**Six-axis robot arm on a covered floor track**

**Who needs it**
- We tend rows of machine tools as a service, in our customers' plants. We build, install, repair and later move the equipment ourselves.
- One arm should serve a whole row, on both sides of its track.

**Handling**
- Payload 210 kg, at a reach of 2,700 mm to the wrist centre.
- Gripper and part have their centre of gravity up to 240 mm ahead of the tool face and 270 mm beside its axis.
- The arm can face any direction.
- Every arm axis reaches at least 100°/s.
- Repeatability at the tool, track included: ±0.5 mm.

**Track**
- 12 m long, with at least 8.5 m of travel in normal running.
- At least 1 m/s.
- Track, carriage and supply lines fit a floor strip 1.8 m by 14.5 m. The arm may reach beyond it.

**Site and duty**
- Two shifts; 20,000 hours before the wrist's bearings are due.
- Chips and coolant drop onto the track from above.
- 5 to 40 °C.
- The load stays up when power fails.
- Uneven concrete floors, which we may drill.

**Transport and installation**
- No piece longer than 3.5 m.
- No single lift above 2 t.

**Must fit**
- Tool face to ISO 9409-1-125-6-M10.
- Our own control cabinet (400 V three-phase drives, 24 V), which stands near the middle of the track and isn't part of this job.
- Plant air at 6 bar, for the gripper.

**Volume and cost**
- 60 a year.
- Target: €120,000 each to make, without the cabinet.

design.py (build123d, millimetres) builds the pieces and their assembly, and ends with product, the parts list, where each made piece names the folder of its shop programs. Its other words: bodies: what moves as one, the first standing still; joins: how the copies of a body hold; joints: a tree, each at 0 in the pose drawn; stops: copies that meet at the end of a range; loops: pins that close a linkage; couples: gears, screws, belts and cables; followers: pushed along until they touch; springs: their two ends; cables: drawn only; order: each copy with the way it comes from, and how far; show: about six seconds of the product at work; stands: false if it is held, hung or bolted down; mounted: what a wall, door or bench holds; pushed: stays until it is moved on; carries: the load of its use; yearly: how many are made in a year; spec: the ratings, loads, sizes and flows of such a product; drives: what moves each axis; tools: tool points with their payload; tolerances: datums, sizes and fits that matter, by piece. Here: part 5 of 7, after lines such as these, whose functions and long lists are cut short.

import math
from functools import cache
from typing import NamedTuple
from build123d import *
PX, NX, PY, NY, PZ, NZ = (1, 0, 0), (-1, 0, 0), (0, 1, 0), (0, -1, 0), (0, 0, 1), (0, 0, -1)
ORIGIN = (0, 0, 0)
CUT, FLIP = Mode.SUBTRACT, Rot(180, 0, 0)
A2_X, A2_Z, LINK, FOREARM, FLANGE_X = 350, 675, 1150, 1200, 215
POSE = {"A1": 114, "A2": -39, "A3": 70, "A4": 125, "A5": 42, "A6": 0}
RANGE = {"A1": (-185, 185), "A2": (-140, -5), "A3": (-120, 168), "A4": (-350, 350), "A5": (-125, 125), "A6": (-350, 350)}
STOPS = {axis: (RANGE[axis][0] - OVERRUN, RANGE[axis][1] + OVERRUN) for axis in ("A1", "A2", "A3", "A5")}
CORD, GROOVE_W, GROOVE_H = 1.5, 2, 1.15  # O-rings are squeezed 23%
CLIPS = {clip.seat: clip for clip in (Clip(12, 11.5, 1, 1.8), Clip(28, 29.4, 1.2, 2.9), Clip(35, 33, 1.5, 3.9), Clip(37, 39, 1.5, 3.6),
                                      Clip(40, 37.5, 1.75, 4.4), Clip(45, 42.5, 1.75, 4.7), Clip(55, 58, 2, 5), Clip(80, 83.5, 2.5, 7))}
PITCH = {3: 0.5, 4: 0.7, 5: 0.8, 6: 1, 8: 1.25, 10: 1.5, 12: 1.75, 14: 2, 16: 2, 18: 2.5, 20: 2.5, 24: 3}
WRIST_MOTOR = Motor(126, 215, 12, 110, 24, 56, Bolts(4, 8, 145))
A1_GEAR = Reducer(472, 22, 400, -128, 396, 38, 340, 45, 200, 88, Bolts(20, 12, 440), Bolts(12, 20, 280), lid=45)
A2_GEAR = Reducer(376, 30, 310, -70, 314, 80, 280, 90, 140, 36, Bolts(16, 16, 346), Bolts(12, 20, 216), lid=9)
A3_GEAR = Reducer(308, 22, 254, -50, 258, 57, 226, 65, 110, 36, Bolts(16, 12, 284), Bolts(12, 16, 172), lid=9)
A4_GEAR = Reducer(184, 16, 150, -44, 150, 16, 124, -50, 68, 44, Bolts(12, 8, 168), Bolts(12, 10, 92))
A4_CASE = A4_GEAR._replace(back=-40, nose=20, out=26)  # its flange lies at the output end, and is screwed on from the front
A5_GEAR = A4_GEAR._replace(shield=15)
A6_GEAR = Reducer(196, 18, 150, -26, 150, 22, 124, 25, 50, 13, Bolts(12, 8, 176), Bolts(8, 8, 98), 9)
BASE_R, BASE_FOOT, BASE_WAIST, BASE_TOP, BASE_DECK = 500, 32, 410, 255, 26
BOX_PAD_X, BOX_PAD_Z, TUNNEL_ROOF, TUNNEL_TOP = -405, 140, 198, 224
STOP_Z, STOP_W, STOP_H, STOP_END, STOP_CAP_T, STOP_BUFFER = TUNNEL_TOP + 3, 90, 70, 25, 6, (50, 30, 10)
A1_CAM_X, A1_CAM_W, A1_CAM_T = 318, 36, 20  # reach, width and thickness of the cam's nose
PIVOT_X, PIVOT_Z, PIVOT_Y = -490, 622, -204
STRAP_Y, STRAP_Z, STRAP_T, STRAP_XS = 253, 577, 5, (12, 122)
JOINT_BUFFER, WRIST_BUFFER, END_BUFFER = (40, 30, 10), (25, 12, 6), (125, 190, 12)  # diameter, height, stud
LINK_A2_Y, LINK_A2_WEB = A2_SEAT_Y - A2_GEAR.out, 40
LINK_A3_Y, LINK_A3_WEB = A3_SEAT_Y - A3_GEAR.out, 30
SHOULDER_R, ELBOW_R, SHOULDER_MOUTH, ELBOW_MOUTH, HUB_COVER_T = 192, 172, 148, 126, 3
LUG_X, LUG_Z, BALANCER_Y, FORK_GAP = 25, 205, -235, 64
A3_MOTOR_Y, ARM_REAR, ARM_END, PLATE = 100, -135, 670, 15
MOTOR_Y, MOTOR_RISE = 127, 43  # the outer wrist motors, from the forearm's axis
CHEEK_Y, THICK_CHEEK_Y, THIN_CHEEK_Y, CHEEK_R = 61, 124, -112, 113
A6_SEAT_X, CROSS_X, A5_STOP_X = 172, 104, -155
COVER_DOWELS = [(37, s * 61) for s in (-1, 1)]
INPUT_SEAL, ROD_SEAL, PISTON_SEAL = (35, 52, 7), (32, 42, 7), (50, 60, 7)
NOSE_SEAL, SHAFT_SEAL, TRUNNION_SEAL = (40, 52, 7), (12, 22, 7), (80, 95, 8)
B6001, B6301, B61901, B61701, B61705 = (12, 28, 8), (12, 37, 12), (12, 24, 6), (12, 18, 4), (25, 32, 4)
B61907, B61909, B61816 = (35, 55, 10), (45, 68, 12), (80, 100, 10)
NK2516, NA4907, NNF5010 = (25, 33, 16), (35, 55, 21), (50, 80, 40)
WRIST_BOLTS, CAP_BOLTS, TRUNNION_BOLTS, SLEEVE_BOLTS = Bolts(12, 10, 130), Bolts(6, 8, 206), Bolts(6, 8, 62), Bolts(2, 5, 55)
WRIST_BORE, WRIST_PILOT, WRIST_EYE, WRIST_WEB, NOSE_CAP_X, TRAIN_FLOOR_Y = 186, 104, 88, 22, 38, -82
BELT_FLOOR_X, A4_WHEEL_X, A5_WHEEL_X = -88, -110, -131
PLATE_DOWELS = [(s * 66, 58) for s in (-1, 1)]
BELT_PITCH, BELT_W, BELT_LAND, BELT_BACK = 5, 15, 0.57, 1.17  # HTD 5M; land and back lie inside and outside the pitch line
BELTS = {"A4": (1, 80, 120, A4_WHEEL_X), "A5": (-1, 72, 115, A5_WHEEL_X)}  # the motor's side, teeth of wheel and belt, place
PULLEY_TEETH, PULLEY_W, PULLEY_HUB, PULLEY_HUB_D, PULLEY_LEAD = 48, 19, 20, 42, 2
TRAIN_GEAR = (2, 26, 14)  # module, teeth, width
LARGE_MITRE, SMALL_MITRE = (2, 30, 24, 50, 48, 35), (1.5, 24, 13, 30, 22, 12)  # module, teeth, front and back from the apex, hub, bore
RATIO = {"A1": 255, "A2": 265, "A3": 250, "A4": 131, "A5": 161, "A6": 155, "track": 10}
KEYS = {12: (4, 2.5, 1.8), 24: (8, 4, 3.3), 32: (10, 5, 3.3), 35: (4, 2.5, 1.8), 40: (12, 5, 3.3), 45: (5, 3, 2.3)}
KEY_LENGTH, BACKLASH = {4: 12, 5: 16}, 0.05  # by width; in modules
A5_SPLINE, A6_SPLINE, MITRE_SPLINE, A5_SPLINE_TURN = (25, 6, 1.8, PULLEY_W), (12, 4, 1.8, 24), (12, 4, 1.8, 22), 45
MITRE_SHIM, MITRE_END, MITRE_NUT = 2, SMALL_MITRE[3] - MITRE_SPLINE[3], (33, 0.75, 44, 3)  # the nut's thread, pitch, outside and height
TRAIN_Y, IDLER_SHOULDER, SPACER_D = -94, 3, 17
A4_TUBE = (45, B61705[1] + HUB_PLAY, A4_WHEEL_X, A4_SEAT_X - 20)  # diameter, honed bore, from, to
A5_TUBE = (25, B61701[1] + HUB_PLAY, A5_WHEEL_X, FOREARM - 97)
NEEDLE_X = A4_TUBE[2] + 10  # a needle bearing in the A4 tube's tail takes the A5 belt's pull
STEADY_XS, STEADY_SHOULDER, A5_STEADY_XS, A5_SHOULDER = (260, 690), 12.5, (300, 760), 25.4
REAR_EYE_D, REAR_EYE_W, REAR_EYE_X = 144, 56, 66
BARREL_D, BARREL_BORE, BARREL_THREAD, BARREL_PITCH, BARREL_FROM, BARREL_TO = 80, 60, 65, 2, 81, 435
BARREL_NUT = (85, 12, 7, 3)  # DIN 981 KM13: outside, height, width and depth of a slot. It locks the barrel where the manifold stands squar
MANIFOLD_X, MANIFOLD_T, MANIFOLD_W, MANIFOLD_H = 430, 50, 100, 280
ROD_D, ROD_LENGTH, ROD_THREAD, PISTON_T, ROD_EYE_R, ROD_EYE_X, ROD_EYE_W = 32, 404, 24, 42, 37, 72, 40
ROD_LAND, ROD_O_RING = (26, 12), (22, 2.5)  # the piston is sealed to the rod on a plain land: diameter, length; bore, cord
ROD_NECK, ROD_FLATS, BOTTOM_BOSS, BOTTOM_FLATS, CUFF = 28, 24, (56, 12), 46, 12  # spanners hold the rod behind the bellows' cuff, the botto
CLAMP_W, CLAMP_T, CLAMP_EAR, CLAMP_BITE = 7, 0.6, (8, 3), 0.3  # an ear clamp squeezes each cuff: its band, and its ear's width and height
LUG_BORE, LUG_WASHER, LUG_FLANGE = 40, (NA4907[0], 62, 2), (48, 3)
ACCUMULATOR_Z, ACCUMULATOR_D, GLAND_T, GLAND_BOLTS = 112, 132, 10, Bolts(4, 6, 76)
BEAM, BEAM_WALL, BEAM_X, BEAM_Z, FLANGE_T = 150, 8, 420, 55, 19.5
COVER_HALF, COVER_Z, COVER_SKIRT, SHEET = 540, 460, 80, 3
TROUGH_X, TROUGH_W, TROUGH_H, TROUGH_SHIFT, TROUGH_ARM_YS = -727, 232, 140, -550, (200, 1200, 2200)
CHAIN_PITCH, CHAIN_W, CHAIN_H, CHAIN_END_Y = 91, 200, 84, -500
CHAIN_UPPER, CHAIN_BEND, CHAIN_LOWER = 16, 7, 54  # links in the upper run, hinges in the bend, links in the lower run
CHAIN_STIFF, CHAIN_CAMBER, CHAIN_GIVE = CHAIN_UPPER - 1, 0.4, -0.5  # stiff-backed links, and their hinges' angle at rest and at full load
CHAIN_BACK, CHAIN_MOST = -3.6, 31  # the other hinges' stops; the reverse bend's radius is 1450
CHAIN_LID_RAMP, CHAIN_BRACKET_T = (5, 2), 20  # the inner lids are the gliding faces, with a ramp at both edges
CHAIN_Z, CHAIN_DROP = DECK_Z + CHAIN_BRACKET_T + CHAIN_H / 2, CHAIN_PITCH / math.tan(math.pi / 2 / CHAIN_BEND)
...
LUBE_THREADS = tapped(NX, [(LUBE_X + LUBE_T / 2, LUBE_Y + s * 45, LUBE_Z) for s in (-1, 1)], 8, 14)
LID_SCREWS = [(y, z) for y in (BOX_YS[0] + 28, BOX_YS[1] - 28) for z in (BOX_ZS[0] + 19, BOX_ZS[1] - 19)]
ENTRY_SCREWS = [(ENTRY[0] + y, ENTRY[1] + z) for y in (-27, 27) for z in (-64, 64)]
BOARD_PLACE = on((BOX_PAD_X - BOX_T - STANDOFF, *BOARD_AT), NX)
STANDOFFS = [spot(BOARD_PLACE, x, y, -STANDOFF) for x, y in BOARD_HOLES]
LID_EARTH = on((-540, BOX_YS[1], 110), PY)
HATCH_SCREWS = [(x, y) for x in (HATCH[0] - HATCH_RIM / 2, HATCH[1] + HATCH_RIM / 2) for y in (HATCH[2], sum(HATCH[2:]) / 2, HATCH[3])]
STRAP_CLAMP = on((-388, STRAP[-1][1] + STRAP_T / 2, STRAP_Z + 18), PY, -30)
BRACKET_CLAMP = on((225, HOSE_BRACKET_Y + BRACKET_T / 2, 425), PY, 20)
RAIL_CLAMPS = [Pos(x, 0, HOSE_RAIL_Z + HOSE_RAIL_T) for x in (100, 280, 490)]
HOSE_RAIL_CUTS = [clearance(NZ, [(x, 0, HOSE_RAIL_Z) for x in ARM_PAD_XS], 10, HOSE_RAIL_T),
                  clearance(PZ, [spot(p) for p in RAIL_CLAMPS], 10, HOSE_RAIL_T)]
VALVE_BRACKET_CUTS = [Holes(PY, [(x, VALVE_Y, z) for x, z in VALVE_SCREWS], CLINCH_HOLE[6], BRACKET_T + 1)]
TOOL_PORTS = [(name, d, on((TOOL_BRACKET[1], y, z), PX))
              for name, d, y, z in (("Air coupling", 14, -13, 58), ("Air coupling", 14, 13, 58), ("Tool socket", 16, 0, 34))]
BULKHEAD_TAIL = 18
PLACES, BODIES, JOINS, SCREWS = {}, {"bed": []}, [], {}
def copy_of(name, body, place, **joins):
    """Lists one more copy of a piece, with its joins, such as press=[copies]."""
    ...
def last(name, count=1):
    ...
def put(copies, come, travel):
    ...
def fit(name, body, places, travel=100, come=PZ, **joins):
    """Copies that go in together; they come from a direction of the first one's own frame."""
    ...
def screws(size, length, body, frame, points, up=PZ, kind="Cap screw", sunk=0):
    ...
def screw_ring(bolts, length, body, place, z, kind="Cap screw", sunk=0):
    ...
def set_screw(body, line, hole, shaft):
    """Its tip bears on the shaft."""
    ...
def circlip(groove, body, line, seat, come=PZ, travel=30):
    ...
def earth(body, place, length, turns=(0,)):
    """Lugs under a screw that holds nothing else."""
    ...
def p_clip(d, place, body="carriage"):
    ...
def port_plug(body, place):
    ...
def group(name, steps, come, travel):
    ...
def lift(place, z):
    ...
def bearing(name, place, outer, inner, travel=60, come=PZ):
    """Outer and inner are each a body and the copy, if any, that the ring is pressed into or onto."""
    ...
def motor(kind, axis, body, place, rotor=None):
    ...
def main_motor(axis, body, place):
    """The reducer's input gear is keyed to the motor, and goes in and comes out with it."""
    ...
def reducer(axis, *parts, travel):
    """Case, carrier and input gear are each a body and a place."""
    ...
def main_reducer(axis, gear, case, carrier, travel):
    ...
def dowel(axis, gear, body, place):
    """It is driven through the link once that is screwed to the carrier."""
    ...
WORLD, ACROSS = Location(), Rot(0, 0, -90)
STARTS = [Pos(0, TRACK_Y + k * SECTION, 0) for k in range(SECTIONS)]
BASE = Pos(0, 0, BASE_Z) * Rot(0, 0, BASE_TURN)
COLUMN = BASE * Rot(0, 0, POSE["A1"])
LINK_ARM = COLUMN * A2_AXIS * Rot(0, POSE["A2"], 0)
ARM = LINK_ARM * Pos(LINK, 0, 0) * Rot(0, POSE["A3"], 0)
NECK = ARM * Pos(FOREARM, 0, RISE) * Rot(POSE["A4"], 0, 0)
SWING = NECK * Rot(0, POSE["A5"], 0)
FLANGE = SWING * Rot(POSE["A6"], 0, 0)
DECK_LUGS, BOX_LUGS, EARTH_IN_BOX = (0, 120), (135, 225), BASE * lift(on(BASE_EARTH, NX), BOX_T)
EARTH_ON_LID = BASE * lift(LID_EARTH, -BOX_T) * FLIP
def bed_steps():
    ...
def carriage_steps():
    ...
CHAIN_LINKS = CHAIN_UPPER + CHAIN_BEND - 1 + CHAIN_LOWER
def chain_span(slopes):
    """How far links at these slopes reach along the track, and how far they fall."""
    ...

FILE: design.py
def falling(shape, fall, low, high):
    """The slopes of a shape that is set, between low and high, to fall so far."""
    for _ in range(50):
        middle = (low + high) / 2
        low, high = (low, middle) if chain_span(shape(middle))[1] > fall else (middle, high)
    return shape(middle)


@cache
def chain_slopes(rolled=0):
    """Each link's slope, from the moving end on, once so many have rolled into the upper run. That run hangs on its stops until it lands."""
    bend = [min(180, 180 / CHAIN_BEND * (k - CHAIN_STIFF - rolled)) for k in range(CHAIN_LINKS)]
    sagging = lambda tip: [0] + [tip + CHAIN_CAMBER * (min(k, CHAIN_STIFF) - 1) + CHAIN_BACK * max(k - CHAIN_STIFF, 0) for k in range(1, CHAIN_LINKS)]
    hanging = falling(lambda tip: list(map(max, sagging(tip), bend)), CHAIN_DROP, -20, 20)
    ramp = falling(lambda tip: [max(slope, 0) for slope in sagging(tip)], CHAIN_DROP - CHAIN_H, 0, 20)
    gliding = lambda rise: [max(bend[k], ramp[k] if k < rise else CHAIN_BACK * (k - rise)) for k in range(CHAIN_LINKS)]
    return hanging if hanging[1] < ramp[1] else falling(gliding, CHAIN_DROP, CHAIN_UPPER, CHAIN_LINKS)


def chain_fold(pivot, rolled=0):
    return chain_slopes(rolled)[pivot] - chain_slopes(rolled)[pivot - 1]


CHAIN = [Location(Plane((TROUGH_X, CHAIN_END_Y, CHAIN_Z), x_dir=NY, z_dir=NZ))]
for number in range(1, CHAIN_LINKS):
    CHAIN.append(CHAIN[-1] * Pos(CHAIN_PITCH, 0, 0) * Rot(0, -chain_fold(number), 0))
FEED_PLACE = Pos(TROUGH_X, FEED_BOX_Y, TROUGH_Z)
CHAIN_BODIES = ["carriage", *(f"chain {k}" for k in range(1, CHAIN_LINKS - 1)), "bed"]


def glide_steps():
    for turn in (0, 180):
        bars = [Pos(TROUGH_X, y, GLIDE_Z) * Rot(0, 0, turn) * Pos(GLIDE_X, 0, 0) for y in GLIDE_YS]
        yield fit("Glide bar", "bed", bars)
        yield screws(8, 20, "bed", WORLD, [spot(bar, x + SHEET, y) for bar in bars for x, y, _ in GLIDE_SCREWS], way(bars[0], PX), "Bolt")


def chain_steps():
    names = ["Chain moving end", *["Chain outer link", "Chain inner link"] * (CHAIN_LINKS // 2 - 1), "Chain fixed end"]
    troughs = [start * Pos(0, TROUGH_SHIFT, 0) for start in STARTS]
    return [fit("Trough", "bed", troughs, 400, NX),
            *(screws(5, 10, "bed", trough, TROUGH_CUTS[0].points, kind="Countersunk screw") for trough in troughs),
            put([copy_of(*link) for link in zip(names, CHAIN_BODIES, CHAIN)], PZ, 700),
            screws(8, 16, "bed", lift(CHAIN[-1], -SHEET), CHAIN_THREADS[-1].points, NZ),
            fit("Feed box", "bed", FEED_PLACE, 200), screws(8, 16, "bed", lift(FEED_PLACE, -SHEET), FEED_BOX_THREADS.points, NZ), *glide_steps(),
            fit("Chain bracket", "carriage", WORLD, 500, NX), screws(10, 35, "carriage", Pos(0, 0, CHAIN_BRACKET_T), CHAIN_BRACKET_CUTS[0].points),
            fit("Strain relief", "carriage", RELIEF_PLACE), screws(8, 30, "carriage", WORLD, CHAIN_BRACKET_CUTS[1].points, NZ)]


def column_steps():
    case, hub = COLUMN * A1_SEAT, BASE * A1_SEAT
    return [
        fit("Column", "column", COLUMN), *main_reducer("A1", A1_GEAR, ("column", case), ("carriage", hub), 250),
        screws(12, 45, "column", COLUMN, [p for p in ring(A1_SEAT, A1_GEAR.case_bolts, A1_GEAR.flange) if p not in STOP_CAM_SCREWS], NZ),
        fit("Stop cam", "column", COLUMN, come=NZ),
        screws(12, 65, "column", lift(COLUMN, -A1_CAM_T), STOP_CAM_SCREWS, NZ),
        fit("Frame dowel", "column", [lift(COLUMN * Pos(p), -A1_CAM_T) for p in STOP_CAM_DOWELS], 50, NZ, press=["Stop cam-1"]),
        *group("base", [fit("Base", "carriage", BASE), fit("Harness clamp", "carriage", BASE * HARNESS_CLAMP, 45),
                        fit("Lock nut M10", "carriage", lift(BASE * HARNESS_CLAMP, TUNNEL_ROOF - TUNNEL_TOP) * FLIP, 60), *drag_stop_steps()], NZ, 100),
        screw_ring(A1_GEAR.carrier_bolts, 55, "carriage", hub, A1_GEAR.out + BASE_DECK), dowel("A1", A1_GEAR, "carriage", hub),
        *main_motor("A1", "column", COLUMN * A1_MOTOR),
        *(fit("Joint buffer", "column", COLUMN * place, 20) for place in A2_BUFFERS),
        *(fit("Column grommet", "column", lift(COLUMN * window, -GROMMET_T - 1), 40, press=["Column-1"])
          for window in (HARNESS_WINDOW, SADDLE_WINDOW, TAIL_WINDOW))]


def drag_stop_steps():
    seat = BASE * STOP_SEAT
    return [fit("Stop housing", "carriage", seat), screws(12, 35, "carriage", lift(seat, -0.5), STOP_SCREWS.points, kind="Countersunk screw", sunk=STOP_H),
            fit("Frame dowel", "carriage", [seat * Pos(0, y, TUNNEL_ROOF - STOP_Z) for y in STOP_DOWEL_YS], 110, press=["Base-1"]),
            *(fit("Stop buffer", "carriage", seat * place, 20) for place in STOP_BUFFERS), fit("Drag stop", "drag stop", seat),
            fit("Stop cap", "carriage", lift(seat, STOP_H), 30), screws(8, 16, "carriage", lift(seat, STOP_CAP_T), STOP_CAP_SCREWS, kind="Button screw")]


def hub_cover(name, place, bolts):
    back = LINK_ARM * place
    cover = [fit(name, "link arm", back), fit("Hose swivel", "link arm", lift(back, HUB_COVER_T), 30), fit("Swivel nut", "link arm", back * FLIP, 20)]
    return [*group(name.lower(), cover, way(back), 100), screw_ring(bolts, 12, "link arm", back, HUB_COVER_T, "Button screw")]


def shoulder_steps():
    case, hub = COLUMN * A2_SEAT, LINK_ARM * A2_HUB
    return [
        *main_reducer("A2", A2_GEAR, ("column", case), ("link arm", hub), 300), screw_ring(A2_GEAR.case_bolts, 50, "column", case, A2_GEAR.flange),
        *main_motor("A2", "column", COLUMN * A2_MOTOR),
        fit("Link arm", "link arm", LINK_ARM, 400, NY), screw_ring(A2_GEAR.carrier_bolts, 70, "link arm", hub, A2_GEAR.out + LINK_A2_WEB),
        dowel("A2", A2_GEAR, "link arm", hub), *hub_cover("Shoulder cover", SHOULDER_BACK, SHOULDER_BOLTS)]


def elbow_steps():
    case, hub = ARM * A3_SEAT, LINK_ARM * A3_HUB
    return [
        *group("elbow", [
            fit("Arm housing", "arm", ARM), *main_reducer("A3", A3_GEAR, ("arm", case), ("link arm", hub), 360),
            screw_ring(A3_GEAR.case_bolts, 45, "arm", case, A3_GEAR.flange),
            *main_motor("A3", "arm", ARM * A3_MOTOR),
            *(fit("Joint buffer", "arm", ARM * place, 20) for place in A3_BUFFERS)], way(ARM, PY), 200),
        screw_ring(A3_GEAR.carrier_bolts, 55, "link arm", hub, A3_GEAR.out + LINK_A3_WEB), dowel("A3", A3_GEAR, "link arm", hub),
        *hub_cover("Elbow cover", ELBOW_BACK, ELBOW_BOLTS)]


# Each gear is turned so that a tooth stands in its mate's gap
OUTER_LINE, INNER_LINE = ARM * SHAFT_LINE, ARM * SHAFT_LINE * Rot(0, 0, POSE["A4"])
TRAIN_TURN = 180 / SMALL_MITRE[1] + POSE["A5"]
A5_INPUT = NECK * ALONG_Y * Rot(0, 0, 180 / LARGE_MITRE[1] - POSE["A4"])
A6_INPUT = SWING * on((CROSS_X, 0, 0), PX, -POSE["A5"])
REAR_CROSS, FRONT_CROSS = (SWING * on((x, 0, 0), NY, TRAIN_TURN) for x in (0, CROSS_X))
IDLER = SWING * on((CROSS_X / 2, 0, 0), NY, 180 / TRAIN_GEAR[1] - TRAIN_TURN)


def pulley_line(axis):
    side = BELTS[axis][0]
    centre = Vector(side * MOTOR_Y, MOTOR_RISE)
    tooth = max(belt_teeth(axis), key=lambda p: side * p.X) - centre
    return OUTER_LINE * Pos(centre) * Rot(0, 0, math.degrees(math.atan2(tooth.Y, tooth.X)))


def roller_line(axis):
    return OUTER_LINE * Pos(*belt_run(axis)[-1][:2], BELTS[axis][3])


A4_ROTOR, A5_ROTOR = pulley_line("A4"), pulley_line("A5")


def key(body, line, seat, shaft):
    d, z = seat
    return fit(f"Key {KEYS[d][0]}", body, line * Pos(d / 2 - KEYS[d][1], 0, z) * Rot(0, 90, 0), 8, press=[shaft])


def mitre(size, body, apex, shaft):
    return fit(f"{size} mitre gear", body, apex, 40, NZ, press=[shaft])


def shimmed_mitre(body, apex, shaft, travel=40):
    return [fit("Small mitre shim", body, lift(apex, SMALL_MITRE[3]), travel, NZ), fit("Small mitre gear", body, apex, travel, NZ),
            fit("Small mitre shim", body, lift(apex, SMALL_MITRE[2] - MITRE_SHIM), travel, NZ), circlip(MITRE_GROOVE, body, apex, shaft, NZ, travel)]


def cross_shaft(housing, holder, place, body, line):
    """A cross shaft with its bearings and mitre gear, in the trunnion or the sleeve."""
    steps = [fit(housing, holder, place), fit("Cross shaft", body, line)]
    shaft = last("Cross shaft")[0]
    inner, outer = (bearing("6301", lift(line, z), (holder, f"{housing}-1"), (body, shaft)) for z in CROSS_BEARINGS)
    return group(body, [steps[0], inner, steps[1], outer, circlip(SLEEVE_GROOVE, holder, place, f"{housing}-1", travel=40),
                        fit("Gear spacer", body, lift(line, SLEEVE_GROOVE.z), 40), key(body, line, CROSS_KEY, shaft),
                        *shimmed_mitre(body, line, shaft)], way(line), 120)


def train_gear(body, line, shaft):
    return [fit("Train gear", body, lift(line, -TRAIN_Y), 40, press=[shaft]), circlip(CROSS_GROOVE, body, line, shaft)]


def gear_cover_steps():
    gear, stud = lift(IDLER, -TRAIN_Y), lift(IDLER, IDLER_SHOULDER - TRAIN_Y)
    return [fit("Idler gear", "idler", gear), bearing("6001", stud, ("idler", "Idler gear-1"), ("swing", "Idler stud-1"), 30),
            circlip(IDLER_GROOVE, "idler", gear, "Idler gear-1"), fit("Idler stud", "swing", stud, 30, NZ),
            fit("Idler spacer", "swing", lift(stud, B6001[2]), 30),
            fit("Gear cover", "swing", SWING * THIN_FACE), screws(6, 30, "swing", stud, [(0, 0, -STUD_HEAD)], NZ)]


A5_APEX, A6_APEX = (lift(line, FOREARM) * FLIP for line in (OUTER_LINE, INNER_LINE))


def steadies(name, size, line, shoulders, tube, shaft):
    """A thin bearing is pressed on from each end of a shaft."""
    return [bearing(name, lift(line, x), (tube,), shaft, 520, come) for x, come in ((shoulders[0] - size[2], NZ), (shoulders[1], PZ))]


def inner_shaft_steps():
    """The A5 tube with its nose, and the A6 shaft located in it both ways. A fitting sleeve takes the shaft's seal over the splines."""
    shaft = ("A6 motor", "A6 shaft-1")
    steadied = [fit("A6 shaft", "A6 motor", INNER_LINE), *steadies("61701", B61701, INNER_LINE, STEADY_XS, "A5 shaft", shaft)]
    return [
        fit("A5 tube", "A5 shaft", OUTER_LINE * Rot(0, 0, A5_SPLINE_TURN)),
        *steadies("61705", B61705, OUTER_LINE, A5_STEADY_XS, "A4 shaft", ("A5 shaft", "A5 tube-1")),
        fit("A5 nose", "A5 shaft", A5_APEX, 40, NZ, press=["A5 tube-1"]), set_screw("A5 shaft", A5_APEX, NOSE_SCREW, A5_TUBE[0]),
        bearing("61907", lift(NECK * NECK_NOSE, -B61907[2]), ("neck", "Neck-1"), ("A5 shaft", "A5 nose-1")), key("A5 shaft", A5_APEX, NOSE_KEY, "A5 nose-1"),
        *group("A6 shaft", steadied, way(ARM, PX), 1400),
        fit("Shaft seal", "A5 shaft", lift(A5_APEX, A6_SEAL_Z) * FLIP, 100, press=["A5 nose-1"]),
        circlip(A6_SHAFT_GROOVES[0], "A6 motor", INNER_LINE, "A6 shaft-1", travel=90),
        bearing("61901", lift(A5_APEX, A6_SECOND_Z), ("A5 shaft",), shaft, 90, NZ), fit("Bearing spacer", "A6 motor", lift(A6_APEX, A6_SHOULDER_Z), 80, NZ),
        bearing("6001", lift(A5_APEX, A6_BEARING_Z), ("A5 shaft", "A5 nose-1"), shaft, 40, NZ), circlip(NOSE_GROOVE, "A5 shaft", A5_APEX, "A5 nose-1", NZ)]


def neck_mitre_steps():
    """They go on and come off through the nose cap's bore; without them the circlip is free, and the shafts draw out forward."""
    return [fit("Mitre shim", "A5 shaft", lift(A5_APEX, LARGE_MITRE[3]), 130, NZ), fit("Large mitre gear", "A5 shaft", A5_APEX, 130, NZ),
            fit("Mitre nut", "A5 shaft", lift(A5_APEX, NOSE_FROM), 130, NZ), *shimmed_mitre("A6 motor", A6_APEX, "A6 shaft-1", 130)]


def wrist_steps():
    case, hub, cover = SWING * A5_SEAT, NECK * A5_SEAT, SWING * THIN_FACE
    return [
        fit("Neck", "neck", NECK), *(fit("Wrist buffer", "neck", NECK * place, 20) for place in A5_BUFFERS),
        fit("Nose seal", "neck", lift(NECK * ALONG_X, NECK_SEAL_X), 150, press=["Neck-1"]),
        *group("A5 shaft", inner_shaft_steps(), way(ARM, PX), 1460), circlip(NECK_GROOVE, "neck", NECK * ALONG_X, "Neck-1", travel=130),
        *neck_mitre_steps(), fit("Nose cap", "neck", lift(NECK * ALONG_X, NOSE_CAP_X), 40, press=["Neck-1"]), port_plug("neck", NECK * NECK_PORT),
        *(fit("Neck O-ring", "neck", side, 20, PY) for side in (NECK, NECK * FLIP)), fit("Swing frame", "swing", SWING, 200, PX),
        fit("Trunnion seal", "swing", SWING * on((0, -CHEEK_Y, 0), NY), 70, press=["Swing frame-1"]),
        fit("Cap O-ring", "swing", SWING, 20, PY), fit("Cover O-ring", "swing", SWING, 20, NY), fit("A6 O-ring", "swing", SWING, 20, PX),
        *(port_plug("swing", SWING * port) for port in OIL_PORTS),
        *group("A5 reducer", [reducer("A5", ("swing", case), ("neck", hub), ("A5 input", A5_INPUT), travel=100),
                              mitre("Large", "A5 input", A5_INPUT, "A5 input gear-1")], way(case), 120),
        screw_ring(A5_GEAR.case_bolts, 30, "swing", case, A5_GEAR.flange), screw_ring(A5_GEAR.carrier_bolts, 80, "neck", hub, A5_GEAR.nose),
        fit("Reducer cap", "swing", SWING * THICK_FACE), screw_ring(CAP_BOLTS, 20, "swing", SWING * THICK_FACE, 7),
        bearing("61816", NECK * on((0, -TRUNNION_BEARING_Y, 0), NY), ("swing", "Swing frame-1"), ("neck",)),
        *cross_shaft("Trunnion", "neck", NECK * on(ORIGIN, NY), "rear cross shaft", REAR_CROSS),
        screw_ring(TRUNNION_BOLTS, 40, "neck", NECK * on(ORIGIN, NY), 85),
        *cross_shaft("Bearing sleeve", "swing", SWING * on((CROSS_X, 0, 0), NY), "front cross shaft", FRONT_CROSS),
        screw_ring(SLEEVE_BOLTS, 12, "swing", SWING * SLEEVE_SEAT, 3),
        *train_gear("rear cross shaft", REAR_CROSS, "Cross shaft-1"), *train_gear("front cross shaft", FRONT_CROSS, "Cross shaft-2"),
        fit("Cover dowel", "swing", [cover * Pos(x, y, -9) for x, y in COVER_DOWELS], 20, press=["Swing frame-1"]),
        *group("gear cover", gear_cover_steps(), way(cover), 60), screws(6, 20, "swing", cover, GEAR_COVER_CUTS[1].points),
        *group("A6 reducer", [reducer("A6", ("swing", SWING * A6_SEAT), ("flange", FLANGE * A6_SEAT), ("A6 input", A6_INPUT), travel=100),
                              mitre("Small", "A6 input", A6_INPUT, "A6 input gear-1")], way(SWING, PX), 100),
        screw_ring(A6_GEAR.case_bolts, 30, "swing", SWING * A6_SEAT, A6_GEAR.flange - A6_GEAR.sunk),
        fit("Tool flange", "flange", lift(FLANGE * A6_SEAT, A6_GEAR.out)),
        screw_ring(A6_GEAR.carrier_bolts, 20, "flange", FLANGE * A6_SEAT, A6_GEAR.out + 9), dowel("A6", A6_GEAR, "flange", FLANGE * A6_SEAT),
        {**reducer("A4", ("arm", ARM * A4_CASE_SEAT), ("neck", NECK * A4_HUB), ("A4 shaft", OUTER_LINE), travel=1100), "from": way(ARM, NX)},
        screw_ring(A4_GEAR.carrier_bolts, 80, "neck", NECK * A4_HUB, A4_GEAR.nose),
        *group("A4 shaft", [fit("A4 tube", "A4 shaft", OUTER_LINE), key("A4 shaft", OUTER_LINE, A4_KEYS[1], "A4 tube-1"),
                            fit("Needle bearing NK2516", "A4 shaft", lift(OUTER_LINE, NEEDLE_X), 40, NZ, press=["A4 tube-1"]),
                            circlip(NEEDLE_GROOVE, "A4 shaft", OUTER_LINE, "A4 tube-1", NZ)], way(ARM, NX), 1000),
        set_screw("A4 shaft", OUTER_LINE, A4_INPUT_SCREW, A4_TUBE[0])]


def wheel_steps(axis):
    # The endless belt is laid round its wheel by hand, which the order calls wound
    body, wheel = f"{axis} shaft", lift(OUTER_LINE, BELTS[axis][3])
    return [fit(f"{axis} wheel", body, wheel, come=NZ), set_screw(body, wheel, WHEEL_SCREW[axis], WHEEL_BORE[axis]),
            {"put": [copy_of(f"{axis} belt", "arm", lift(wheel, PULLEY_W / 2))], "in_place": "wound"}]


def roller_steps(axis, length):
    line = roller_line(axis)
    outside = lift(line, PLATE_X - BELTS[axis][3]) * FLIP
    return [*([fit("Roller spacer", "arm", lift(line, ARM_REAR - A4_WHEEL_X))] if axis == "A4" else []),
            put([copy_of("Roller axle", "arm", line), copy_of("Tension roller", f"{axis} roller", line)], way(line), 40),
            fit("Washer M8", "arm", outside, 20), screws(8, length, "arm", outside, [(0, 0, 1.6)])]

def belt_case_steps():
    back = way(ARM, NX)
    steps = [
        circlip(A4_GROOVE, "A4 shaft", OUTER_LINE, "A4 tube-1", NZ, 120),
        bearing("61909", lift(ARM * BELT_FLOOR, -B61909[2]), ("arm",), ("A4 shaft", "A4 tube-1"), 120),
        fit("Wheel spacer", "A4 shaft", ARM * BELT_FLOOR), key("A4 shaft", OUTER_LINE, A4_KEYS[0], "A4 tube-1"),
        *wheel_steps("A4"), *wheel_steps("A5"), *(port_plug("arm", ARM * port) for port in KEY_PORTS),
        fit("Cover dowel", "arm", [ARM * on((ARM_REAR + 9, y, z), NX) for y, z in PLATE_DOWELS], 20, press=["Arm housing-1"]),
        *group("motor plate", [fit("Motor plate", "arm", ARM), *roller_steps("A4", 50), *roller_steps("A5", 30)], back, 100),
        screws(8, 20, "arm", ARM, MOTOR_PLATE_CUTS[-1].points, NX)]
    for axis, place, line, pulley, come in (("A4", A4_MOTOR, A4_ROTOR, Pos(0, 0, A4_WHEEL_X + PULLEY_W) * FLIP, NZ),
                                            ("A5", A5_MOTOR, A5_ROTOR, Pos(0, 0, A5_WHEEL_X), PZ)):
        steps += group(f"{axis} drive", [motor("Wrist", axis, "arm", ARM * place, lift(line, PLATE_X) * FLIP),
                                         fit("Motor pulley", f"{axis} motor", line * pulley, 60, come),
                                         set_screw(f"{axis} motor", line * pulley, PULLEY_SCREW, WRIST_MOTOR.shaft)], back, 100)
    # The A6 shaft slides in its motor's splined bore, since the forearm grows with heat
    return steps + [motor("A6", "A6", "arm", ARM * A6_MOTOR, lift(INNER_LINE, PLATE_X) * FLIP),
                    *(screw_ring(WRIST_MOTOR.bolts, 25, "arm", ARM * place, WRIST_MOTOR.flange) for place in (A4_MOTOR, A5_MOTOR, A6_MOTOR))]


LUG = Vector(spot(A2_AXIS * Rot(0, POSE["A2"], 0), LUG_X, 0, LUG_Z)) - Vector(PIVOT_X, 0, PIVOT_Z)
BALANCER = COLUMN * Pos(PIVOT_X, BALANCER_Y, PIVOT_Z) * Rot(0, -math.degrees(math.atan2(LUG.Z, LUG.X)), 0)
CYLINDER, ROD = BALANCER * ALONG_X, lift(BALANCER * ALONG_X, LUG.length - ROD_EYE_X)
ROD_EYE, BELLOWS_X = BALANCER * on((LUG.length, 0, 0), NY), MANIFOLD_X + MANIFOLD_T + GLAND_T


def balancer_steps():
    # The piston's two seals are stretched into their grooves, which the order calls opened
    # The ear clamps go on with the bellows, and are pinched shut once its cuffs sit on gland and rod; each stays with what it grips
    margin = (CUFF - CLAMP_W) / 2
    eye, front, piston = BALANCER * on((0, REAR_EYE_W / 2, 0), NY), CYLINDER * MANIFOLD_FRONT, lift(ROD, -ROD_LENGTH - PISTON_T)
    cylinder = [
        fit("Manifold", "cylinder", CYLINDER), fit("Barrel", "cylinder", CYLINDER, come=NZ, weld=["Manifold-1"]),
        *group("piston", [fit("Piston rod", "rod", ROD),
                          {"put": [copy_of("Rod O-ring", "rod", lift(ROD, sum(ROD_GROOVE[1:]) / 2))], "in_place": "opened"},
                          fit("Piston", "rod", piston, 50, NZ),
                          {"put": [copy_of("Piston seal", "rod", lift(piston, PISTON_GROOVE[1] + 0.5))], "in_place": "opened"}],
                          way(CYLINDER, NZ), 700),
        fit("Rod seal", "cylinder", lift(front, -0.2) * FLIP, 260, NZ),
        fit("Gland", "cylinder", front, 260), screw_ring(GLAND_BOLTS, 20, "cylinder", front, GLAND_T),
        *group("bellows", [fit("Bellows", "rod", lift(CYLINDER, BELLOWS_X), press=["Piston rod-1"]),
                           fit("Gland cuff clamp", "cylinder", lift(CYLINDER, BELLOWS_X + margin), 20, NZ),
                           fit("Rod cuff clamp", "rod", lift(ROD, margin - CUFF), 20, clamp=["Bellows-1"])], way(CYLINDER), 260),
        fit("Rod eye", "rod", ROD_EYE, 40, PX),
        *(bearing("NA4907", side, ("rod", "Rod eye-1"), ("link arm", "Lug pin-1")) for side in (ROD_EYE, ROD_EYE * FLIP)),
        *(fit("Lug washer", "link arm", lift(side, NA4907[2]), 20) for side in (ROD_EYE, ROD_EYE * FLIP)),
        *group("cylinder bottom", [fit("Rear eye", "cylinder", eye), fit("Cylinder bottom", "cylinder", CYLINDER, 40),
                                   fit("Barrel nut", "cylinder", lift(CYLINDER, BARREL_FROM - BARREL_NUT[1]), 60)], way(CYLINDER, NZ), 50),
        bearing("NNF5010", lift(eye, REAR_BEARING_Z), ("cylinder", "Rear eye-1"), ("column", "Pivot pin-1"), come=NZ),
        circlip(REAR_EYE_GROOVE, "cylinder", eye, "Rear eye-1", NZ), fit("Thrust washer", "column", COLUMN * PIVOT, 30, NZ),
        fit("Accumulator", "cylinder", [CYLINDER * port for port in ACCUMULATOR_PORTS], 20), fit("Gauge", "cylinder", CYLINDER * GAUGE_PORT, 20),
        *(fit(name, "cylinder", CYLINDER * port, 20)
          for name, port in zip(("Filling coupling", "Rupture plug", "Breather"), (*GALLERY_MOUTHS, BREATHER_PORT)))]
    return [fit("Lug bush", "link arm", LINK_ARM * LUG_FACE, 50, NZ, press=["Link arm-1"]),
            *group("counterbalance", cylinder, way(BALANCER), 400), fit("Lug pin", "link arm", LINK_ARM * LUG_FACE, 180, press=["Link arm-1"]),
            fit("Pivot pin", "column", COLUMN * PIVOT, 150, press=["Column-1"]),
            circlip(LUG_PIN_CUTS[0], "link arm", LINK_ARM * LUG_FACE * Rot(0, 0, 180), "Lug pin-1", NZ),
            circlip(PIVOT_PIN_CUTS[0], "column", COLUMN * PIVOT, "Pivot pin-1", NZ)]


CONNECTORS = {"Data": (on((BOX_FRONT, *DATA_SOCKET), NX), DATA_THREAD), "Motor": (on((BOX_FRONT, *MOTOR_SOCKET), NX), MOTOR_THREAD)}


def box_steps():
    lid = [fit("Box lid", "carriage", BASE),
           fit("Clinch nut M5", "carriage", [BASE * on((BOX_FRONT + BOX_T, *p), PX) for p in ENTRY_SCREWS], 10, press=["Box lid-1"]),
           screws(6, 16, "carriage", BASE * LID_EARTH, [ORIGIN], kind="Button screw"),
           fit("Earth lug", "carriage", EARTH_ON_LID, 20), fit("Lock nut M6", "carriage", lift(EARTH_ON_LID, 2), 20),
           fit("Entry plate", "carriage", BASE, come=NX), screws(5, 20, "carriage", BASE, [(BOX_FRONT - 12, *p) for p in ENTRY_SCREWS], NX)]
    for name, (place, _) in CONNECTORS.items():
        lid += [fit(f"{name} connector", "carriage", BASE * place, 30),
                fit(f"{name} connector nut", "carriage", lift(BASE * place, -BOX_T) * FLIP, 20)]
    top = lift(BASE, BOX_ZS[1])
    box = [fit("Interface box", "carriage", BASE),
           fit("Clinch nut M5", "carriage", [top * on((*p, -BOX_T), NZ) for p in HATCH_SCREWS], 60, press=["Interface box-1"]),
           fit("Standoff", "carriage", [BASE * on((BOX_PAD_X, y, z), NX) for _, y, z in STANDOFFS], 20, NZ, press=["Interface box-1"]),
           fit("Clinch nut M5", "carriage", [BASE * on((BOX_FRONT + 2 * BOX_T, *p), PX) for p in LID_SCREWS], 10, press=["Interface box-1"]),
           *(fit("Box gasket", "carriage", BASE * edge, 20, NY, glue=["Interface box-1"])
             for edge in (Pos(0, BOX_YS[0] + BOX_T + BOX_SEAM, 0), Pos(0, BOX_YS[1] - BOX_T - BOX_SEAM, sum(BOX_ZS)) * FLIP)),
           fit("Box grommet", "carriage", BASE * on((BOX_PAD_X, 0, BOX_WAY[1]), NX), 20, snap=["Interface box-1"])]
    return [*group("interface box", box, way(BASE, NX), 100),
            screws(8, 16, "carriage", BASE * Pos(-BOX_T, 0, 0), BOX_SCREWS, NX), *earth("carriage", EARTH_IN_BOX, 16, BOX_LUGS),
            fit("Resolver board", "carriage", BASE * BOARD_PLACE, 150),
            screws(3, 6, "carriage", BASE * BOARD_PLACE, [(x, y, BOARD[2]) for x, y in BOARD_HOLES]),
            {"group": "box lid", "steps": lid}, {"put": ["@box lid"], "path": [tuple(Vector(way(BASE, NX)) * 110), (0, 0, 330)]},
            screws(5, 10, "carriage", BASE, [(BOX_FRONT, *p) for p in LID_SCREWS], NX, "Button screw"),
            fit("Hatch gasket", "carriage", top, 30), fit("Box hatch", "carriage", lift(top, HATCH_GAP), 30),
            screws(5, 10, "carriage", top, [(*p, HATCH_GAP + BOX_T) for p in HATCH_SCREWS], kind="Button screw")]


def hose_clamp(body, place, t, name="Hose clamp"):
    return [fit(name, body, place, 30), fit("Lock nut M10", body, lift(place, -t) * FLIP, 20)]


def dress_steps():
    nuts = [ARM * on((x, y - BRACKET_T, z), NY) for x, y, z in VALVE_BRACKET_CUTS[0].points]
    return [
        *group("hose strap", [fit("Hose strap", "column", COLUMN), *hose_clamp("column", COLUMN * STRAP_CLAMP, STRAP_T)], way(COLUMN, PY), 100),
        screws(12, 20, "column", COLUMN * Pos(0, STRAP_T, 0), STRAP_BOSSES, PY),
        fit("Hose clamp", "column", COLUMN * SKIRT_CLAMP, 30), fit("Hose clamp", "arm", ARM * ELBOW_CLAMP, 30), *p_clip(BRANCH_D, ARM * WING_CLIP, "arm"),
        fit("Tail box", "column", COLUMN), screws(8, 16, "column", lift(COLUMN, 4), TAIL_PADS),
        *group("hose bracket", [fit("Hose bracket", "arm", ARM), *hose_clamp("arm", ARM * BRACKET_CLAMP, BRACKET_T)], way(ARM), 100),
        *group("valve bracket", [fit("Valve bracket", "arm", ARM), fit("Clinch nut M6", "arm", nuts, 10, press=["Valve bracket-1"])], way(ARM), 320),
        fit("Spacer", "arm", [ARM * Pos(x, y, z + BRACKET_T) for x, y, z in ARM_PADS]),
        *group("hose rail", [fit("Hose rail", "arm", ARM),
                             *(step for place in RAIL_CLAMPS for step in hose_clamp("arm", ARM * place, HOSE_RAIL_T, "Hose guide"))], way(ARM), 200),
        screws(10, 75, "arm", lift(ARM, HOSE_RAIL_T), HOSE_RAIL_CUTS[0].points),
        fit("Valve box", "arm", ARM, come=PY), fit("Valve island", "arm", ARM, come=PY),
        screws(6, 12, "arm", ARM * Pos(0, 4, 0), VALVE_BRACKET_CUTS[0].points, PY), *tool_bracket_steps()]


TOOL_CLAMP = SWING * FLANK * Pos(TOOL_CLAMP_X, 0, BRACKET_T)


def tool_bracket_steps():
    flank = SWING * FLANK
    yield fit("Tool bracket", "swing", flank)
    yield screws(6, 16, "swing", lift(flank, BRACKET_T), TOOL_BRACKET_SCREWS)
    yield fit("Hose clamp", "swing", TOOL_CLAMP, 30)
    for name, _, port in TOOL_PORTS:
        yield fit(name, "swing", flank * port, 30)
        yield fit(f"{name} nut", "swing", lift(flank * port, -BRACKET_T) * FLIP, 20)


def wrist_screw_steps():
    """The A4 reducer's screws come in beside the neck, half from above and half from below."""
    for side in (1, -1):
        points = [point for point in ring(Location(), A4_CASE.case_bolts, A4_CASE.flange) if side * point[1] > 0]
        yield {"put": screws(8, 30, "arm", ARM * A4_CASE_SEAT, points)["put"],
               "path": [tuple(Vector(way(ARM, PX)) * 70), tuple(Vector(way(ARM, PZ)) * side * 200)]}


def robot_steps():
    return [*column_steps(), *shoulder_steps(), *balancer_steps(),
            *elbow_steps(), fit("Wrist housing", "arm", OUTER_LINE), screws(10, 45, "arm", OUTER_LINE, WRIST_SCREWS.points, sunk=WRIST_FRONT - ARM_END),
            *group("wrist", wrist_steps(), way(ARM, PX), 1100), *wrist_screw_steps(), *belt_case_steps()]


ORDER = [*bed_steps(), *carriage_steps(), *chain_steps(), *group("robot", robot_steps(), PZ, 400),
         *(screws(24, 100, "carriage", BASE, [point], kind="Bolt") for point in BASE_BOLTS), *box_steps(), *dress_steps()]


# ---------------------------------------------------------------- Materials and bought parts

ORANGE, DARK, SLATE, GREY, BLACK = "#da331b paint", "#353a3f paint", "#7e868e paint", "#7d7b72 paint", "#17181a paint"
CHAIN_GREY = "#5c5e60 plastic"
S355, S235, DC01, ALLOY = "structural steel S355", "mild steel S235", "steel DC01", "aluminium 6061-T6"
CASE_STEEL, TOUGH_STEEL, C45 = "case-hardening steel 16MnCr5", "alloy steel 42CrMo4", "steel C45"
MADE = [
    ("ductile iron", DARK, ["Base"]), ("ductile iron", ORANGE, ["Column", "Link arm", "Neck"]),
    ("aluminium A356", ORANGE, ["Arm housing", "Wrist housing", "Swing frame"]),  # heat-treated to T6
    (ALLOY, ORANGE, ["Reducer cap", "Gear cover"]), (ALLOY, BLACK, ["Motor plate"]), (ALLOY, "aluminium", ["Hose rail"]),
    (DC01, ORANGE, ["Shoulder cover", "Elbow cover"]), (DC01, GREY, ["Interface box", "Box lid", "Box hatch"]),
    (DC01, SLATE, ["Cover"]), (DC01, DARK, ["Trough"]),
    (CASE_STEEL, "steel", ["Train gear", "Idler gear", "Track pinion"]),
    (TOUGH_STEEL, "steel", ["Tool flange", "Cross shaft", "A4 tube", "A5 nose", "Mitre nut", "A6 shaft", "Pivot pin", "Lug pin", "Lug bush",
                            "Idler stud"]),
    ("bearing steel 100Cr6", "steel", ["A5 tube"]),
    (C45, "steel", ["Trunnion", "Bearing sleeve"]), (C45, "chrome", ["Piston rod"]), ("cast iron", "steel", ["Piston", "Gland"]),
    (S355, BLACK, ["Rear eye", "Barrel", "Manifold", "Rod eye"]),
    (S235, BLACK, ["Lubricator bracket", "Hose bracket", "Tool bracket"]), (S235, GREY, ["Hose strap", "Valve bracket"]),
    (S355, DARK, ["Sleeper", "Beam", "Cross member", "Post", "Splice flange", "Rail seat", "Spine", "Cover bearer", "Trough arm", "End plate",
                  "Post pad", "Post foot", "Shelf", "Cheek", "Drive plate", "Deck", "Adapter plate", "Base pad", "Chain bracket",
                  "Drive foot", "Striker", "Limit cam", "Stop cam", "Stop housing", "Stop cap"]),
    (S355, "blackened steel", ["Drag stop", "Cylinder bottom"]),
    ("acetal (POM)", "black plastic", ["Glide bar"]), ("FR4", "green plastic", ["Resolver board"])]


# Rated and peak torque, and speed. None is over motor x ratio x 0.8 (0.97 for each belt or gear pair).
# With the payload 240 mm ahead of the flange and 270 beside it, A2 to A6 hold 5500 (balanced), 4350, 1110, 1110 and 560 Nm;
# the track needs 6500 N for 2 m/s2. Its drive is rated at the pinion: 6 kN, 15 kN at peak and 1.2 m/s along the rack.
RATINGS = {"Track": (229, 572, 1800), "A1": (5200, 13000, 123), "A2": (6300, 16000, 115), "A3": (5000, 12000, 112),
           "A4": (1350, 2750, 179), "A5": (1350, 2750, 172), "A6": (800, 1800, 219)}


def bought(name, grams, finish="steel", material="steel", threads=()):
    return {"bought": name, "material": material, "finish": finish, "grams": grams, **({"threads": list(threads)} if threads else {})}


def female(*cuts):
    return [{"male": False, "d": cut.d, "pitch": cut.pitch, "from": p, "to": tuple(Vector(p) - Vector(cut.up) * cut.tap)}
            for cut in cuts for p in cut.points]


def thread(d, z0, z1, pitch=None, male=True):
    return [{"male": male, "d": d, "pitch": pitch or PITCH[d], "from": (0, 0, z0), "to": (0, 0, z1)}]


def motor_parts(kind, name, grams):
    shares = {"stator": 0.56, "bearing": 0.01, "rotor": 0.23, "brake": 0.13, "resolver": 0.07}
    return {f"{kind} motor {part}": bought(name, round(grams * share), "steel" if part == "rotor" else BLACK) for part, share in shares.items()}


def reducer_parts(axis, gear, *grams, set_screws=(INPUT_SCREW,)):
    name = f"sealed cycloidal reducer {gear.flange_d} mm, {RATIO[axis]}:1, {RATINGS[axis][1]} Nm on starts and stops, with its bearings"
    return {f"{axis} reducer case": bought(name, grams[0], ORANGE), f"{axis} input gear": bought(name, grams[2], threads=female(*set_screws)),
            f"{axis} reducer carrier": bought(name, grams[1], threads=female(carrier_threads(gear)) * (gear.out > 0))}


def bearing_parts(number, name, grams):
    return {f"Bearing {number} {side} ring": bought(name, round(grams * share), material="bearing steel")
            for side, share in (("outer", 0.65), ("inner", 0.35))}


GEARBOX_NAME = "right-angle planetary gearbox 170, 10:1, 650 Nm"
CHAIN_NAME = ("closed gliding energy chain 200 x 84, pitch 91, R200, with pivoting moving end, "
              f"{CHAIN_STIFF} stiff-backed links, then reverse-bend links of {-CHAIN_BACK} degrees")
LUBE_NAME = "lubrication pump 24 V 30 W, 2 litre tank"
ROLLER_NAME, FELT_NAME = "belt tension roller 42 x 19 on sealed ball bearings", "felt oiling pinion, module 4, 18 teeth, helical, on a hollow axle"
STEEL, RUBBER = ("steel", "steel", 7.85), ("black rubber", "rubber NBR", 1.2)
RINGS = {  # bore, outside, width
    "Thrust washer": ("steel distance ring", STEEL, (NNF5010[0], PIVOT_COLLAR, PIVOT_GAP + REAR_BEARING_Z)),
    "Lug washer": ("PTFE-faced steel thrust washer", STEEL, LUG_WASHER),
    "Small mitre shim": ("pack of 0.1 mm shim rings", STEEL, (SMALL_MITRE[5], SPACER_D, MITRE_SHIM)),
    "Wheel spacer": ("ground shim ring", STEEL, (45, 52, BELT_FLOOR_X - A4_WHEEL_X - PULLEY_W)),
    "Gear spacer": ("steel distance ring", STEEL, (12, SPACER_D, -TRAIN_Y - SLEEVE_GROOVE.z)),
    "Bearing spacer": ("steel distance ring", STEEL, (12, 15, A6_SECOND_Z - A6_SHOULDER_Z)),
    "Idler spacer": ("steel distance ring", STEEL, (12, SPACER_D, IDLER_SPACER)),
    "Roller spacer": ("steel distance ring", STEEL, (8.4, 20, A4_WHEEL_X - A5_WHEEL_X)),
    "Pinion washer": ("large washer ISO 7093", STEEL, (17, 50, 3)),
    "Column grommet": ("slit rubber conduit bush with strain relief", RUBBER, (HOSE_D, WINDOW_D + 2, GROMMET_T))}
PIECES = {
    **{name: {"folder": name.lower().replace(" ", "_"), "material": material, "finish": finish}
       for material, finish, names in MADE for name in names},
    **{name: {"bought": f"{standard} M{size}x{length}", "finish": "zinc steel" if standard == "ISO7380" else "blackened steel"}
       for name, (standard, size, length) in SCREWS.items()},
    **motor_parts("Main", "AC servo motor 400 V 6.5 kW, 30 Nm, 77 Nm peak, to 5500 rpm, with 24 V brake, resolver and thermal switch", 26000),
    **motor_parts("Wrist", "AC servo motor 400 V 2.8 kW, 8 Nm, 18 Nm peak, to 7000 rpm, with 24 V brake, resolver and thermal switch", 10000),
    **motor_parts("A6", "hollow-shaft AC servo motor 400 V 2.8 kW, 8 Nm, 18 Nm peak, to 7000 rpm, with 24 V brake, resolver and thermal switch",
                  10000),
    **reducer_parts("A1", A1_GEAR, 42000, 50000, 900), **reducer_parts("A2", A2_GEAR, 16000, 52000, 1400),
    **reducer_parts("A3", A3_GEAR, 11000, 26000, 2700), **reducer_parts("A4", A4_GEAR, 2300, 5400, 700, set_screws=[A4_INPUT_SCREW]),
    **reducer_parts("A5", A5_GEAR, 3100, 5400, 900, set_screws=[]), **reducer_parts("A6", A6_GEAR, 2400, 5200, 80, set_screws=[]),
    "Track gearbox": bought(GEARBOX_NAME, 26000, BLACK, threads=female(*GEARBOX_THREADS)),
    "Track output shaft": bought(GEARBOX_NAME, 5000, threads=female(OUTPUT_THREAD)),
    "Track input gear": bought(GEARBOX_NAME, 900, threads=female(INPUT_SCREW)),
    **bearing_parts("6001", "open deep groove ball bearing 6001 C4, 12 x 28 x 8, 5.4 kN", 22),
    **bearing_parts("6301", "open deep groove ball bearing 6301 C4, 12 x 37 x 12, 10.1 kN", 60),
    **bearing_parts("61901", "open deep groove ball bearing 61901 C3, 12 x 24 x 6, 2.9 kN", 11),
    **bearing_parts("61705", "sealed thin section ball bearing 61705 C3, 25 x 32 x 4, 1.1 kN", 7),
    **bearing_parts("61701", "sealed thin section ball bearing 61701 C3, 12 x 18 x 4", 3),
    **bearing_parts("61907", "open deep groove ball bearing 61907 C3, 35 x 55 x 10", 75),
    **bearing_parts("NA4907", "sealed needle roller bearing NA4907-2RS, 35 x 55 x 21, 47 kN static", 180),
    **bearing_parts("NNF5010", "sealed double row cylindrical roller bearing NNF5010, 50 x 80 x 40, 150 kN static", 760),
    **bearing_parts("61909", "sealed deep groove ball bearing 61909, 45 x 68 x 12", 130),
    **bearing_parts("61816", "thin section bearing 80 x 100 x 10, radial, clearance C3, 15 kN, with contact seals", 150),
    "Needle bearing NK2516": bought("needle roller bearing NK25/16, 25 x 33 x 16, greased for life", 33),
    "Circlip 33": bought("bore snap ring SB 33 x 1.2", 2, "blackened steel", "spring steel") | {"flexible": True},
    "Large mitre gear": bought("hardened and ground Zerol mitre gear, module 2, 30 teeth, keyed bore 35", 230),
    "Small mitre gear": bought("hardened and ground Zerol mitre gear, module 1.5, 24 teeth, splined bore 12", 60),
    **{f"Key {w}": bought(f"parallel key DIN6885 A {w} x {w} x {length}, steel C45", 2) for w, length in KEY_LENGTH.items()},
    **{f"{name} seal": bought("rotary shaft seal {} x {} x {}, type A, fkm".format(*size), grams, "black rubber", "rubber FKM")
       for name, size, grams in (("Input", INPUT_SEAL, 37), ("Nose", NOSE_SEAL, 14), ("Shaft", SHAFT_SEAL, 4), ("Trunnion", TRUNNION_SEAL, 36))},
    **{f"{axis} wheel": bought(f"flanged timing pulley HTD 5M, {count} teeth, {'splined' if axis == 'A5' else 'keyed'} bore {WHEEL_BORE[axis]}",
                               7 * count, "aluminium", "aluminium", female(WHEEL_SCREW[axis]))
       for axis, (_, count, _, _) in BELTS.items()},
    **{f"{axis} belt": bought(f"endless toothed belt HTD {BELT_PITCH * count}-5M-{BELT_W}, glass cord, {count} teeth", 30, "black rubber", "rubber")
       for axis, (_, _, count, _) in BELTS.items()},
    "Motor pulley": bought("timing pulley HTD 5M, 48 teeth, bore 24", 250, "aluminium", "aluminium", female(PULLEY_SCREW)),
    "Tension roller": bought(ROLLER_NAME, 80), "Roller axle": bought(ROLLER_NAME, 60, threads=female(ROLLER_THREAD)),
    **{f"{name} O-ring": bought(f"nitrile O-ring {bore} x {CORD}", 1, "black rubber", "rubber NBR")
       for name, bore in (("Neck", 73), ("Cap", 190), ("Cover", 162), ("A6", 158))},
    **{f"Circlip {seat}": bought(f"{'shaft circlip DIN 471' if groove < seat else 'bore circlip DIN 472'} {seat} x {t}",
                                 round(seat * t * width / 50, 1), "blackened steel", "spring steel")
       | {"flexible": True} for seat, groove, t, width in CLIPS.values()},
    **{name: bought(f"{kind} {bore} x {outside} x {width:g}",
                    math.ceil(density * (outside ** 2 - bore ** 2) * width * math.pi / 4000), finish, material)
       for name, (kind, (finish, material, density), (bore, outside, width)) in RINGS.items()},
    "Mitre shim": bought("ground shim ring 35 x 41 x 3, notched for a key", 8),
    "Nose cap": bought("end cap seal 68 x 8, nbr", 30, "black rubber", "rubber NBR"),
    "Rod seal": bought("hydraulic rod seal 32 x 42 x 7, polyurethane u-cup, 400 bar", 4, "blue rubber", "polyurethane rubber"),
    "Piston seal": bought("hydraulic piston seal 50 x 60 x 7, polyurethane u-cup, 400 bar", 6, "blue rubber", "polyurethane rubber"),
    "Rod O-ring": bought("nitrile O-ring {} x {}, 90 Shore A".format(*ROD_O_RING), 1, "black rubber", "rubber NBR"),
    "Bellows": bought("vented rod bellows 29 to 44, 70 to 330 long", 220, "black rubber", "rubber NBR"),
    "Gland cuff clamp": bought("stepless ear clamp 48.3 to 51.5, band 7 x 0.6", 6, material="stainless steel"),
    "Rod cuff clamp": bought("stepless ear clamp 32.9 to 36.1, band 7 x 0.6", 4, material="stainless steel"),
    "Accumulator": bought("diaphragm accumulator 0.9 litre, 330 bar, gas valve, sealed stud M18x1.5", 5500, BLACK, threads=thread(18, 0, -12, 1.5)),
    "Gauge": bought("pressure gauge 63 mm, 400 bar, back entry, sealed stud M10x1", 200, threads=thread(10, 0, -10, 1)),
    "Filling coupling": bought("self-closing filling coupling M14x1.5 with captive seal, 400 bar", 60, threads=thread(14, 0, -12, 1.5)),
    "Rupture plug": bought("rupture disc plug M14x1.5 with captive seal, 280 bar", 35, threads=thread(14, 0, -12, 1.5)),
    "Breather": bought("sintered breather M5", 3, "bronze", "bronze", thread(5, 0, -6)),
    "Barrel nut": bought("slotted lock nut DIN 981 KM13, M65x2", 200, "blackened steel", threads=thread(BARREL_THREAD, 0, BARREL_NUT[1], BARREL_PITCH, False)),
    "Taper plug": bought("taper screw plug DIN906 M10x1, steel, hexagon socket 5", 4, ORANGE, threads=thread(10, 0, -8, 1)),
    "Carrier dowel": {"bought": "ISO2338 10x20"}, "Cover dowel": {"bought": "ISO2338 6x16"},
    "Rack dowel": {"bought": "ISO2338 8x50"}, "Frame dowel": {"bought": "ISO2338 16x40"},
    "Base pin": bought("hardened locating pin 20 x 80 with collar, round head", 230),
    "Sword pin": bought("hardened locating pin 20 x 80 with collar, diamond head", 215),
    "Washer M8": {"bought": "ISO7089 M8"}, "Standoff": {"bought": "STANDOFF M3x12"},
    **{f"Clinch nut M{size}": {"bought": f"CLINCH M{size}"} for size in (5, 6)},
    **{f"Lock nut M{size}": {"bought": f"ISO7040 M{size}"} for size in (6, 10)},
    "Nut M20": {"bought": "ISO4032 M20"}, "Nut M24": {"bought": "ISO4032 M24"},
    **{f"{name} buffer": bought(f"solid polyurethane stop buffer {d} x {height}, 95 Shore A, M{stud} stud", grams, "black rubber",
                                "polyurethane rubber", thread(stud, 0, -1.5 * stud))
       for name, (d, height, stud), grams in (("Stop", STOP_BUFFER, 110), ("Joint", JOINT_BUFFER, 75), ("Wrist", WRIST_BUFFER, 15))},
    "End buffer": bought("cellular polyurethane buffer 125 x 190, 2300 J, M12 stud", 1500, "black rubber", "polyurethane rubber", thread(12, 0, -18)),
    "Limit switch": bought("inductive safety switch M18x1, 24 V, 8 mm range", 90, threads=thread(18, 0, LIMIT_LENGTH, 1)),
    "Switch nut": bought("sensor lock nut M18x1", 6, threads=thread(18, 0, 4, 1, False)),
    "Floor anchor": bought("bonded floor anchor M24 x 300 with nut and washer", 450, "zinc steel", threads=thread(24, 0, BEAM_Z)),

    "Drive shim": bought("laminated peel shim 90 x 80 x 2, layers of 0.05", 105),
    "Felt pinion": bought(FELT_NAME, 60, "grey felt", "felt"), "Felt axle": bought(FELT_NAME, 110, threads=thread(10, 0, -15)),
    "Oil distributor": bought("progressive oil distributor, up to four outlets", 380, "zinc steel"),
    "Earth lug": bought("bare ring terminal 16 mm2, M6", 4, "tin", "copper, tinned"),
    "Box gasket": bought("self-adhesive foam edge seal 8 x 7", 8, "black rubber", "foam"),
    "Hatch gasket": bought("flat rubber gasket 324 x 184 x 2", 50, "black rubber", "rubber NBR"),
    "Box grommet": bought("rubber grommet for a 100 mm hole", 35, "black rubber", "rubber NBR"),
    "Levelling foot": bought("machine levelling foot M24 x 78, base 90, 4000 kg", 1100, "zinc steel", threads=thread(24, 22, 100)),
    "Rail": bought("profile rail size 45, drilled at 105 mm, butted to 12 m", 125000, material="bearing steel"),
    "Guide block": bought("flanged guide block size 45, 92 kN", 3200, material="bearing steel", threads=female(BLOCK_THREADS)),
    "Rack": bought("hardened helical rack module 4, 39 x 39, butted to 12 m", 124000),
    **{f"Chain {side} link": bought(CHAIN_NAME, 470, CHAIN_GREY, "PA6-GF30") for side in ("inner", "outer")},
    "Chain moving end": bought(CHAIN_NAME, 540, CHAIN_GREY, "PA6-GF30", female(CHAIN_THREADS[1])),
    "Chain fixed end": bought(CHAIN_NAME, 540, CHAIN_GREY, "PA6-GF30", female(CHAIN_THREADS[-1])),
    "Lubricator pump": bought(LUBE_NAME, 2800, "#e09c14 paint", threads=female(LUBE_THREADS)),
    "Lubricator tank": bought(LUBE_NAME, 400, "#70501c plastic", "PC"),
    **{f"{name} connector": bought(f"bulkhead circular connector M{d}x1.5 with plug", 8 * d, threads=thread(d, 0, -14, 1.5))
       for name, (_, d) in CONNECTORS.items()},
    **{f"{name} connector nut": bought(f"panel lock nut M{d}x1.5", d, threads=thread(d, 0, 6, 1.5, False)) for name, (_, d) in CONNECTORS.items()},
    "Entry plate": bought("cable entry plate 148 x 72, five ways", 110, "#39404d plastic", "PA6"),
    **{f"Hose {name}": bought(f"conduit holder for 52 mm hose, with {insert} insert, M10 stud", 160, "black plastic", "PA6-GF30", thread(10, 0, -20))
       for name, insert in (("clamp", "gripping"), ("guide", "sliding"))},
    "Harness clamp": bought("cable bundle clamp 82 mm with star insert, M10 stud", 300, "black plastic", "PA6-GF30", thread(10, 0, -40)),
    "Hose swivel": bought("split swivel fitting for 52 mm corrugated hose, M63x1.5", 140, "black plastic", "PA6", thread(SWIVEL_THREAD, 0, -12, 1.5)),
    "Air coupling": bought("self-closing bulkhead air coupling M14x1, push-in", 45, "nickel", "brass", thread(14, 0, -BULKHEAD_TAIL, 1)),
    "Tool socket": bought("sealed 12-pole signal socket, panel thread M16x1.5", 25, "nickel", "brass", thread(16, 0, -BULKHEAD_TAIL, 1.5)),
    **{f"{name} nut": bought(f"panel lock nut M{d}x{pitch}", grams, threads=thread(d, 0, height, pitch, False))
       for name, d, pitch, height, grams in (("Swivel", SWIVEL_THREAD, 1.5, 6, 80), ("Air coupling", 14, 1, 4, 5), ("Tool socket", 16, 1.5, 4, 4.5))},
    "Strain relief": bought("split strain relief clamp 200 wide, with rubber inserts for twelve lines", 350, "black plastic", "PA6-GF30", female(RELIEF_THREADS)),
    "Entry frame": bought("split cable entry frame 120 x 46, five gripping rubber inserts, with blanks", 60, "black plastic", "PA6"),
    **{f"P-clip {d}": bought(f"rubber-lined P-clip {d} x 15, M6", d, "blackened steel") for d in (12, 25, BRANCH_D)},
    "Spacer": bought("aluminium spacer 11 x 20 x 48", 28, "aluminium", "aluminium"),
    "Feed box": bought("terminal box 300 x 200 x 60 with cable glands and air couplings", 1800, GREY, "aluminium", female(FEED_BOX_THREADS)),
    "Tail box": bought("junction box 170 x 115 x 94 with two sockets", 1400, BLACK, "aluminium"),
    "Valve box": bought("fieldbus I/O box 24 V 10 W", 2200, "#b9b7ac paint", "aluminium"),
    "Valve island": bought("pneumatic valve island 24 V 8 W, six stations", 1600, GREY, "aluminium")}
# Threads between made pieces
PIECES["Rear eye"]["threads"], PIECES["Rod eye"]["threads"] = female(REAR_EYE_CUTS[-1]), female(ROD_EYE_CUTS[-1])
PIECES["Cylinder bottom"]["threads"] = (thread(ROD_THREAD, REAR_EYE_X - BOTTOM_STUD, REAR_EYE_X - 6)
                                        + thread(BARREL_THREAD, REAR_EYE_X, BOTTOM_FRONT, BARREL_PITCH))
PIECES["Barrel"]["threads"] = thread(BARREL_THREAD, BARREL_FROM, BARREL_MOUTH[1][1], BARREL_PITCH, False)
PIECES["Piston rod"]["threads"] = thread(ROD_THREAD, 6, 30) + thread(ROD_THREAD, -ROD_LENGTH - PISTON_T, -ROD_LENGTH - ROD_LAND[1] - 6)
PIECES["Piston"]["threads"] = thread(ROD_THREAD, 0, PISTON_THREAD, male=False)
PIECES["A5 nose"]["threads"] = thread(MITRE_NUT[0], NOSE_FROM, NOSE_STUD[3][1], MITRE_NUT[1])
PIECES["Mitre nut"]["threads"] = thread(MITRE_NUT[0], 0, MITRE_NUT[3], MITRE_NUT[1], False)


# ---------------------------------------------------------------- Motion

def joint(name, base, moves, place, kind="hinge", **more):
    return {"name": name, "type": kind, "on": base, "moves": moves, "at": spot(place), "axis": way(place), **more}


def couple(follows, drive, ratio, *between, **more):
    return {"follows": follows, "drive": drive, "ratio": ratio, "between": between, **more}


def belted(follows, drive, axis, pulley, **more):
    return {"follows": follows, "drive": drive, "between": [pulley, f"{axis} wheel-1"], "belt": f"{axis} belt-1", **more}


SWEEP = {axis: [end - POSE[axis] for end in ends] for axis, ends in (RANGE | STOPS).items()}
AXES = [("A1", "carriage", "column", COLUMN * A1_SEAT * FLIP),
        ("A2", "column", "link arm", COLUMN * A2_SEAT * FLIP), ("A3", "link arm", "arm", ARM * A3_SEAT * FLIP),
        ("A4", "arm", "neck", ARM * A4_SEAT * FLIP), ("A5", "neck", "swing", SWING * A5_SEAT), ("A6", "swing", "flange", SWING * A6_SEAT)]
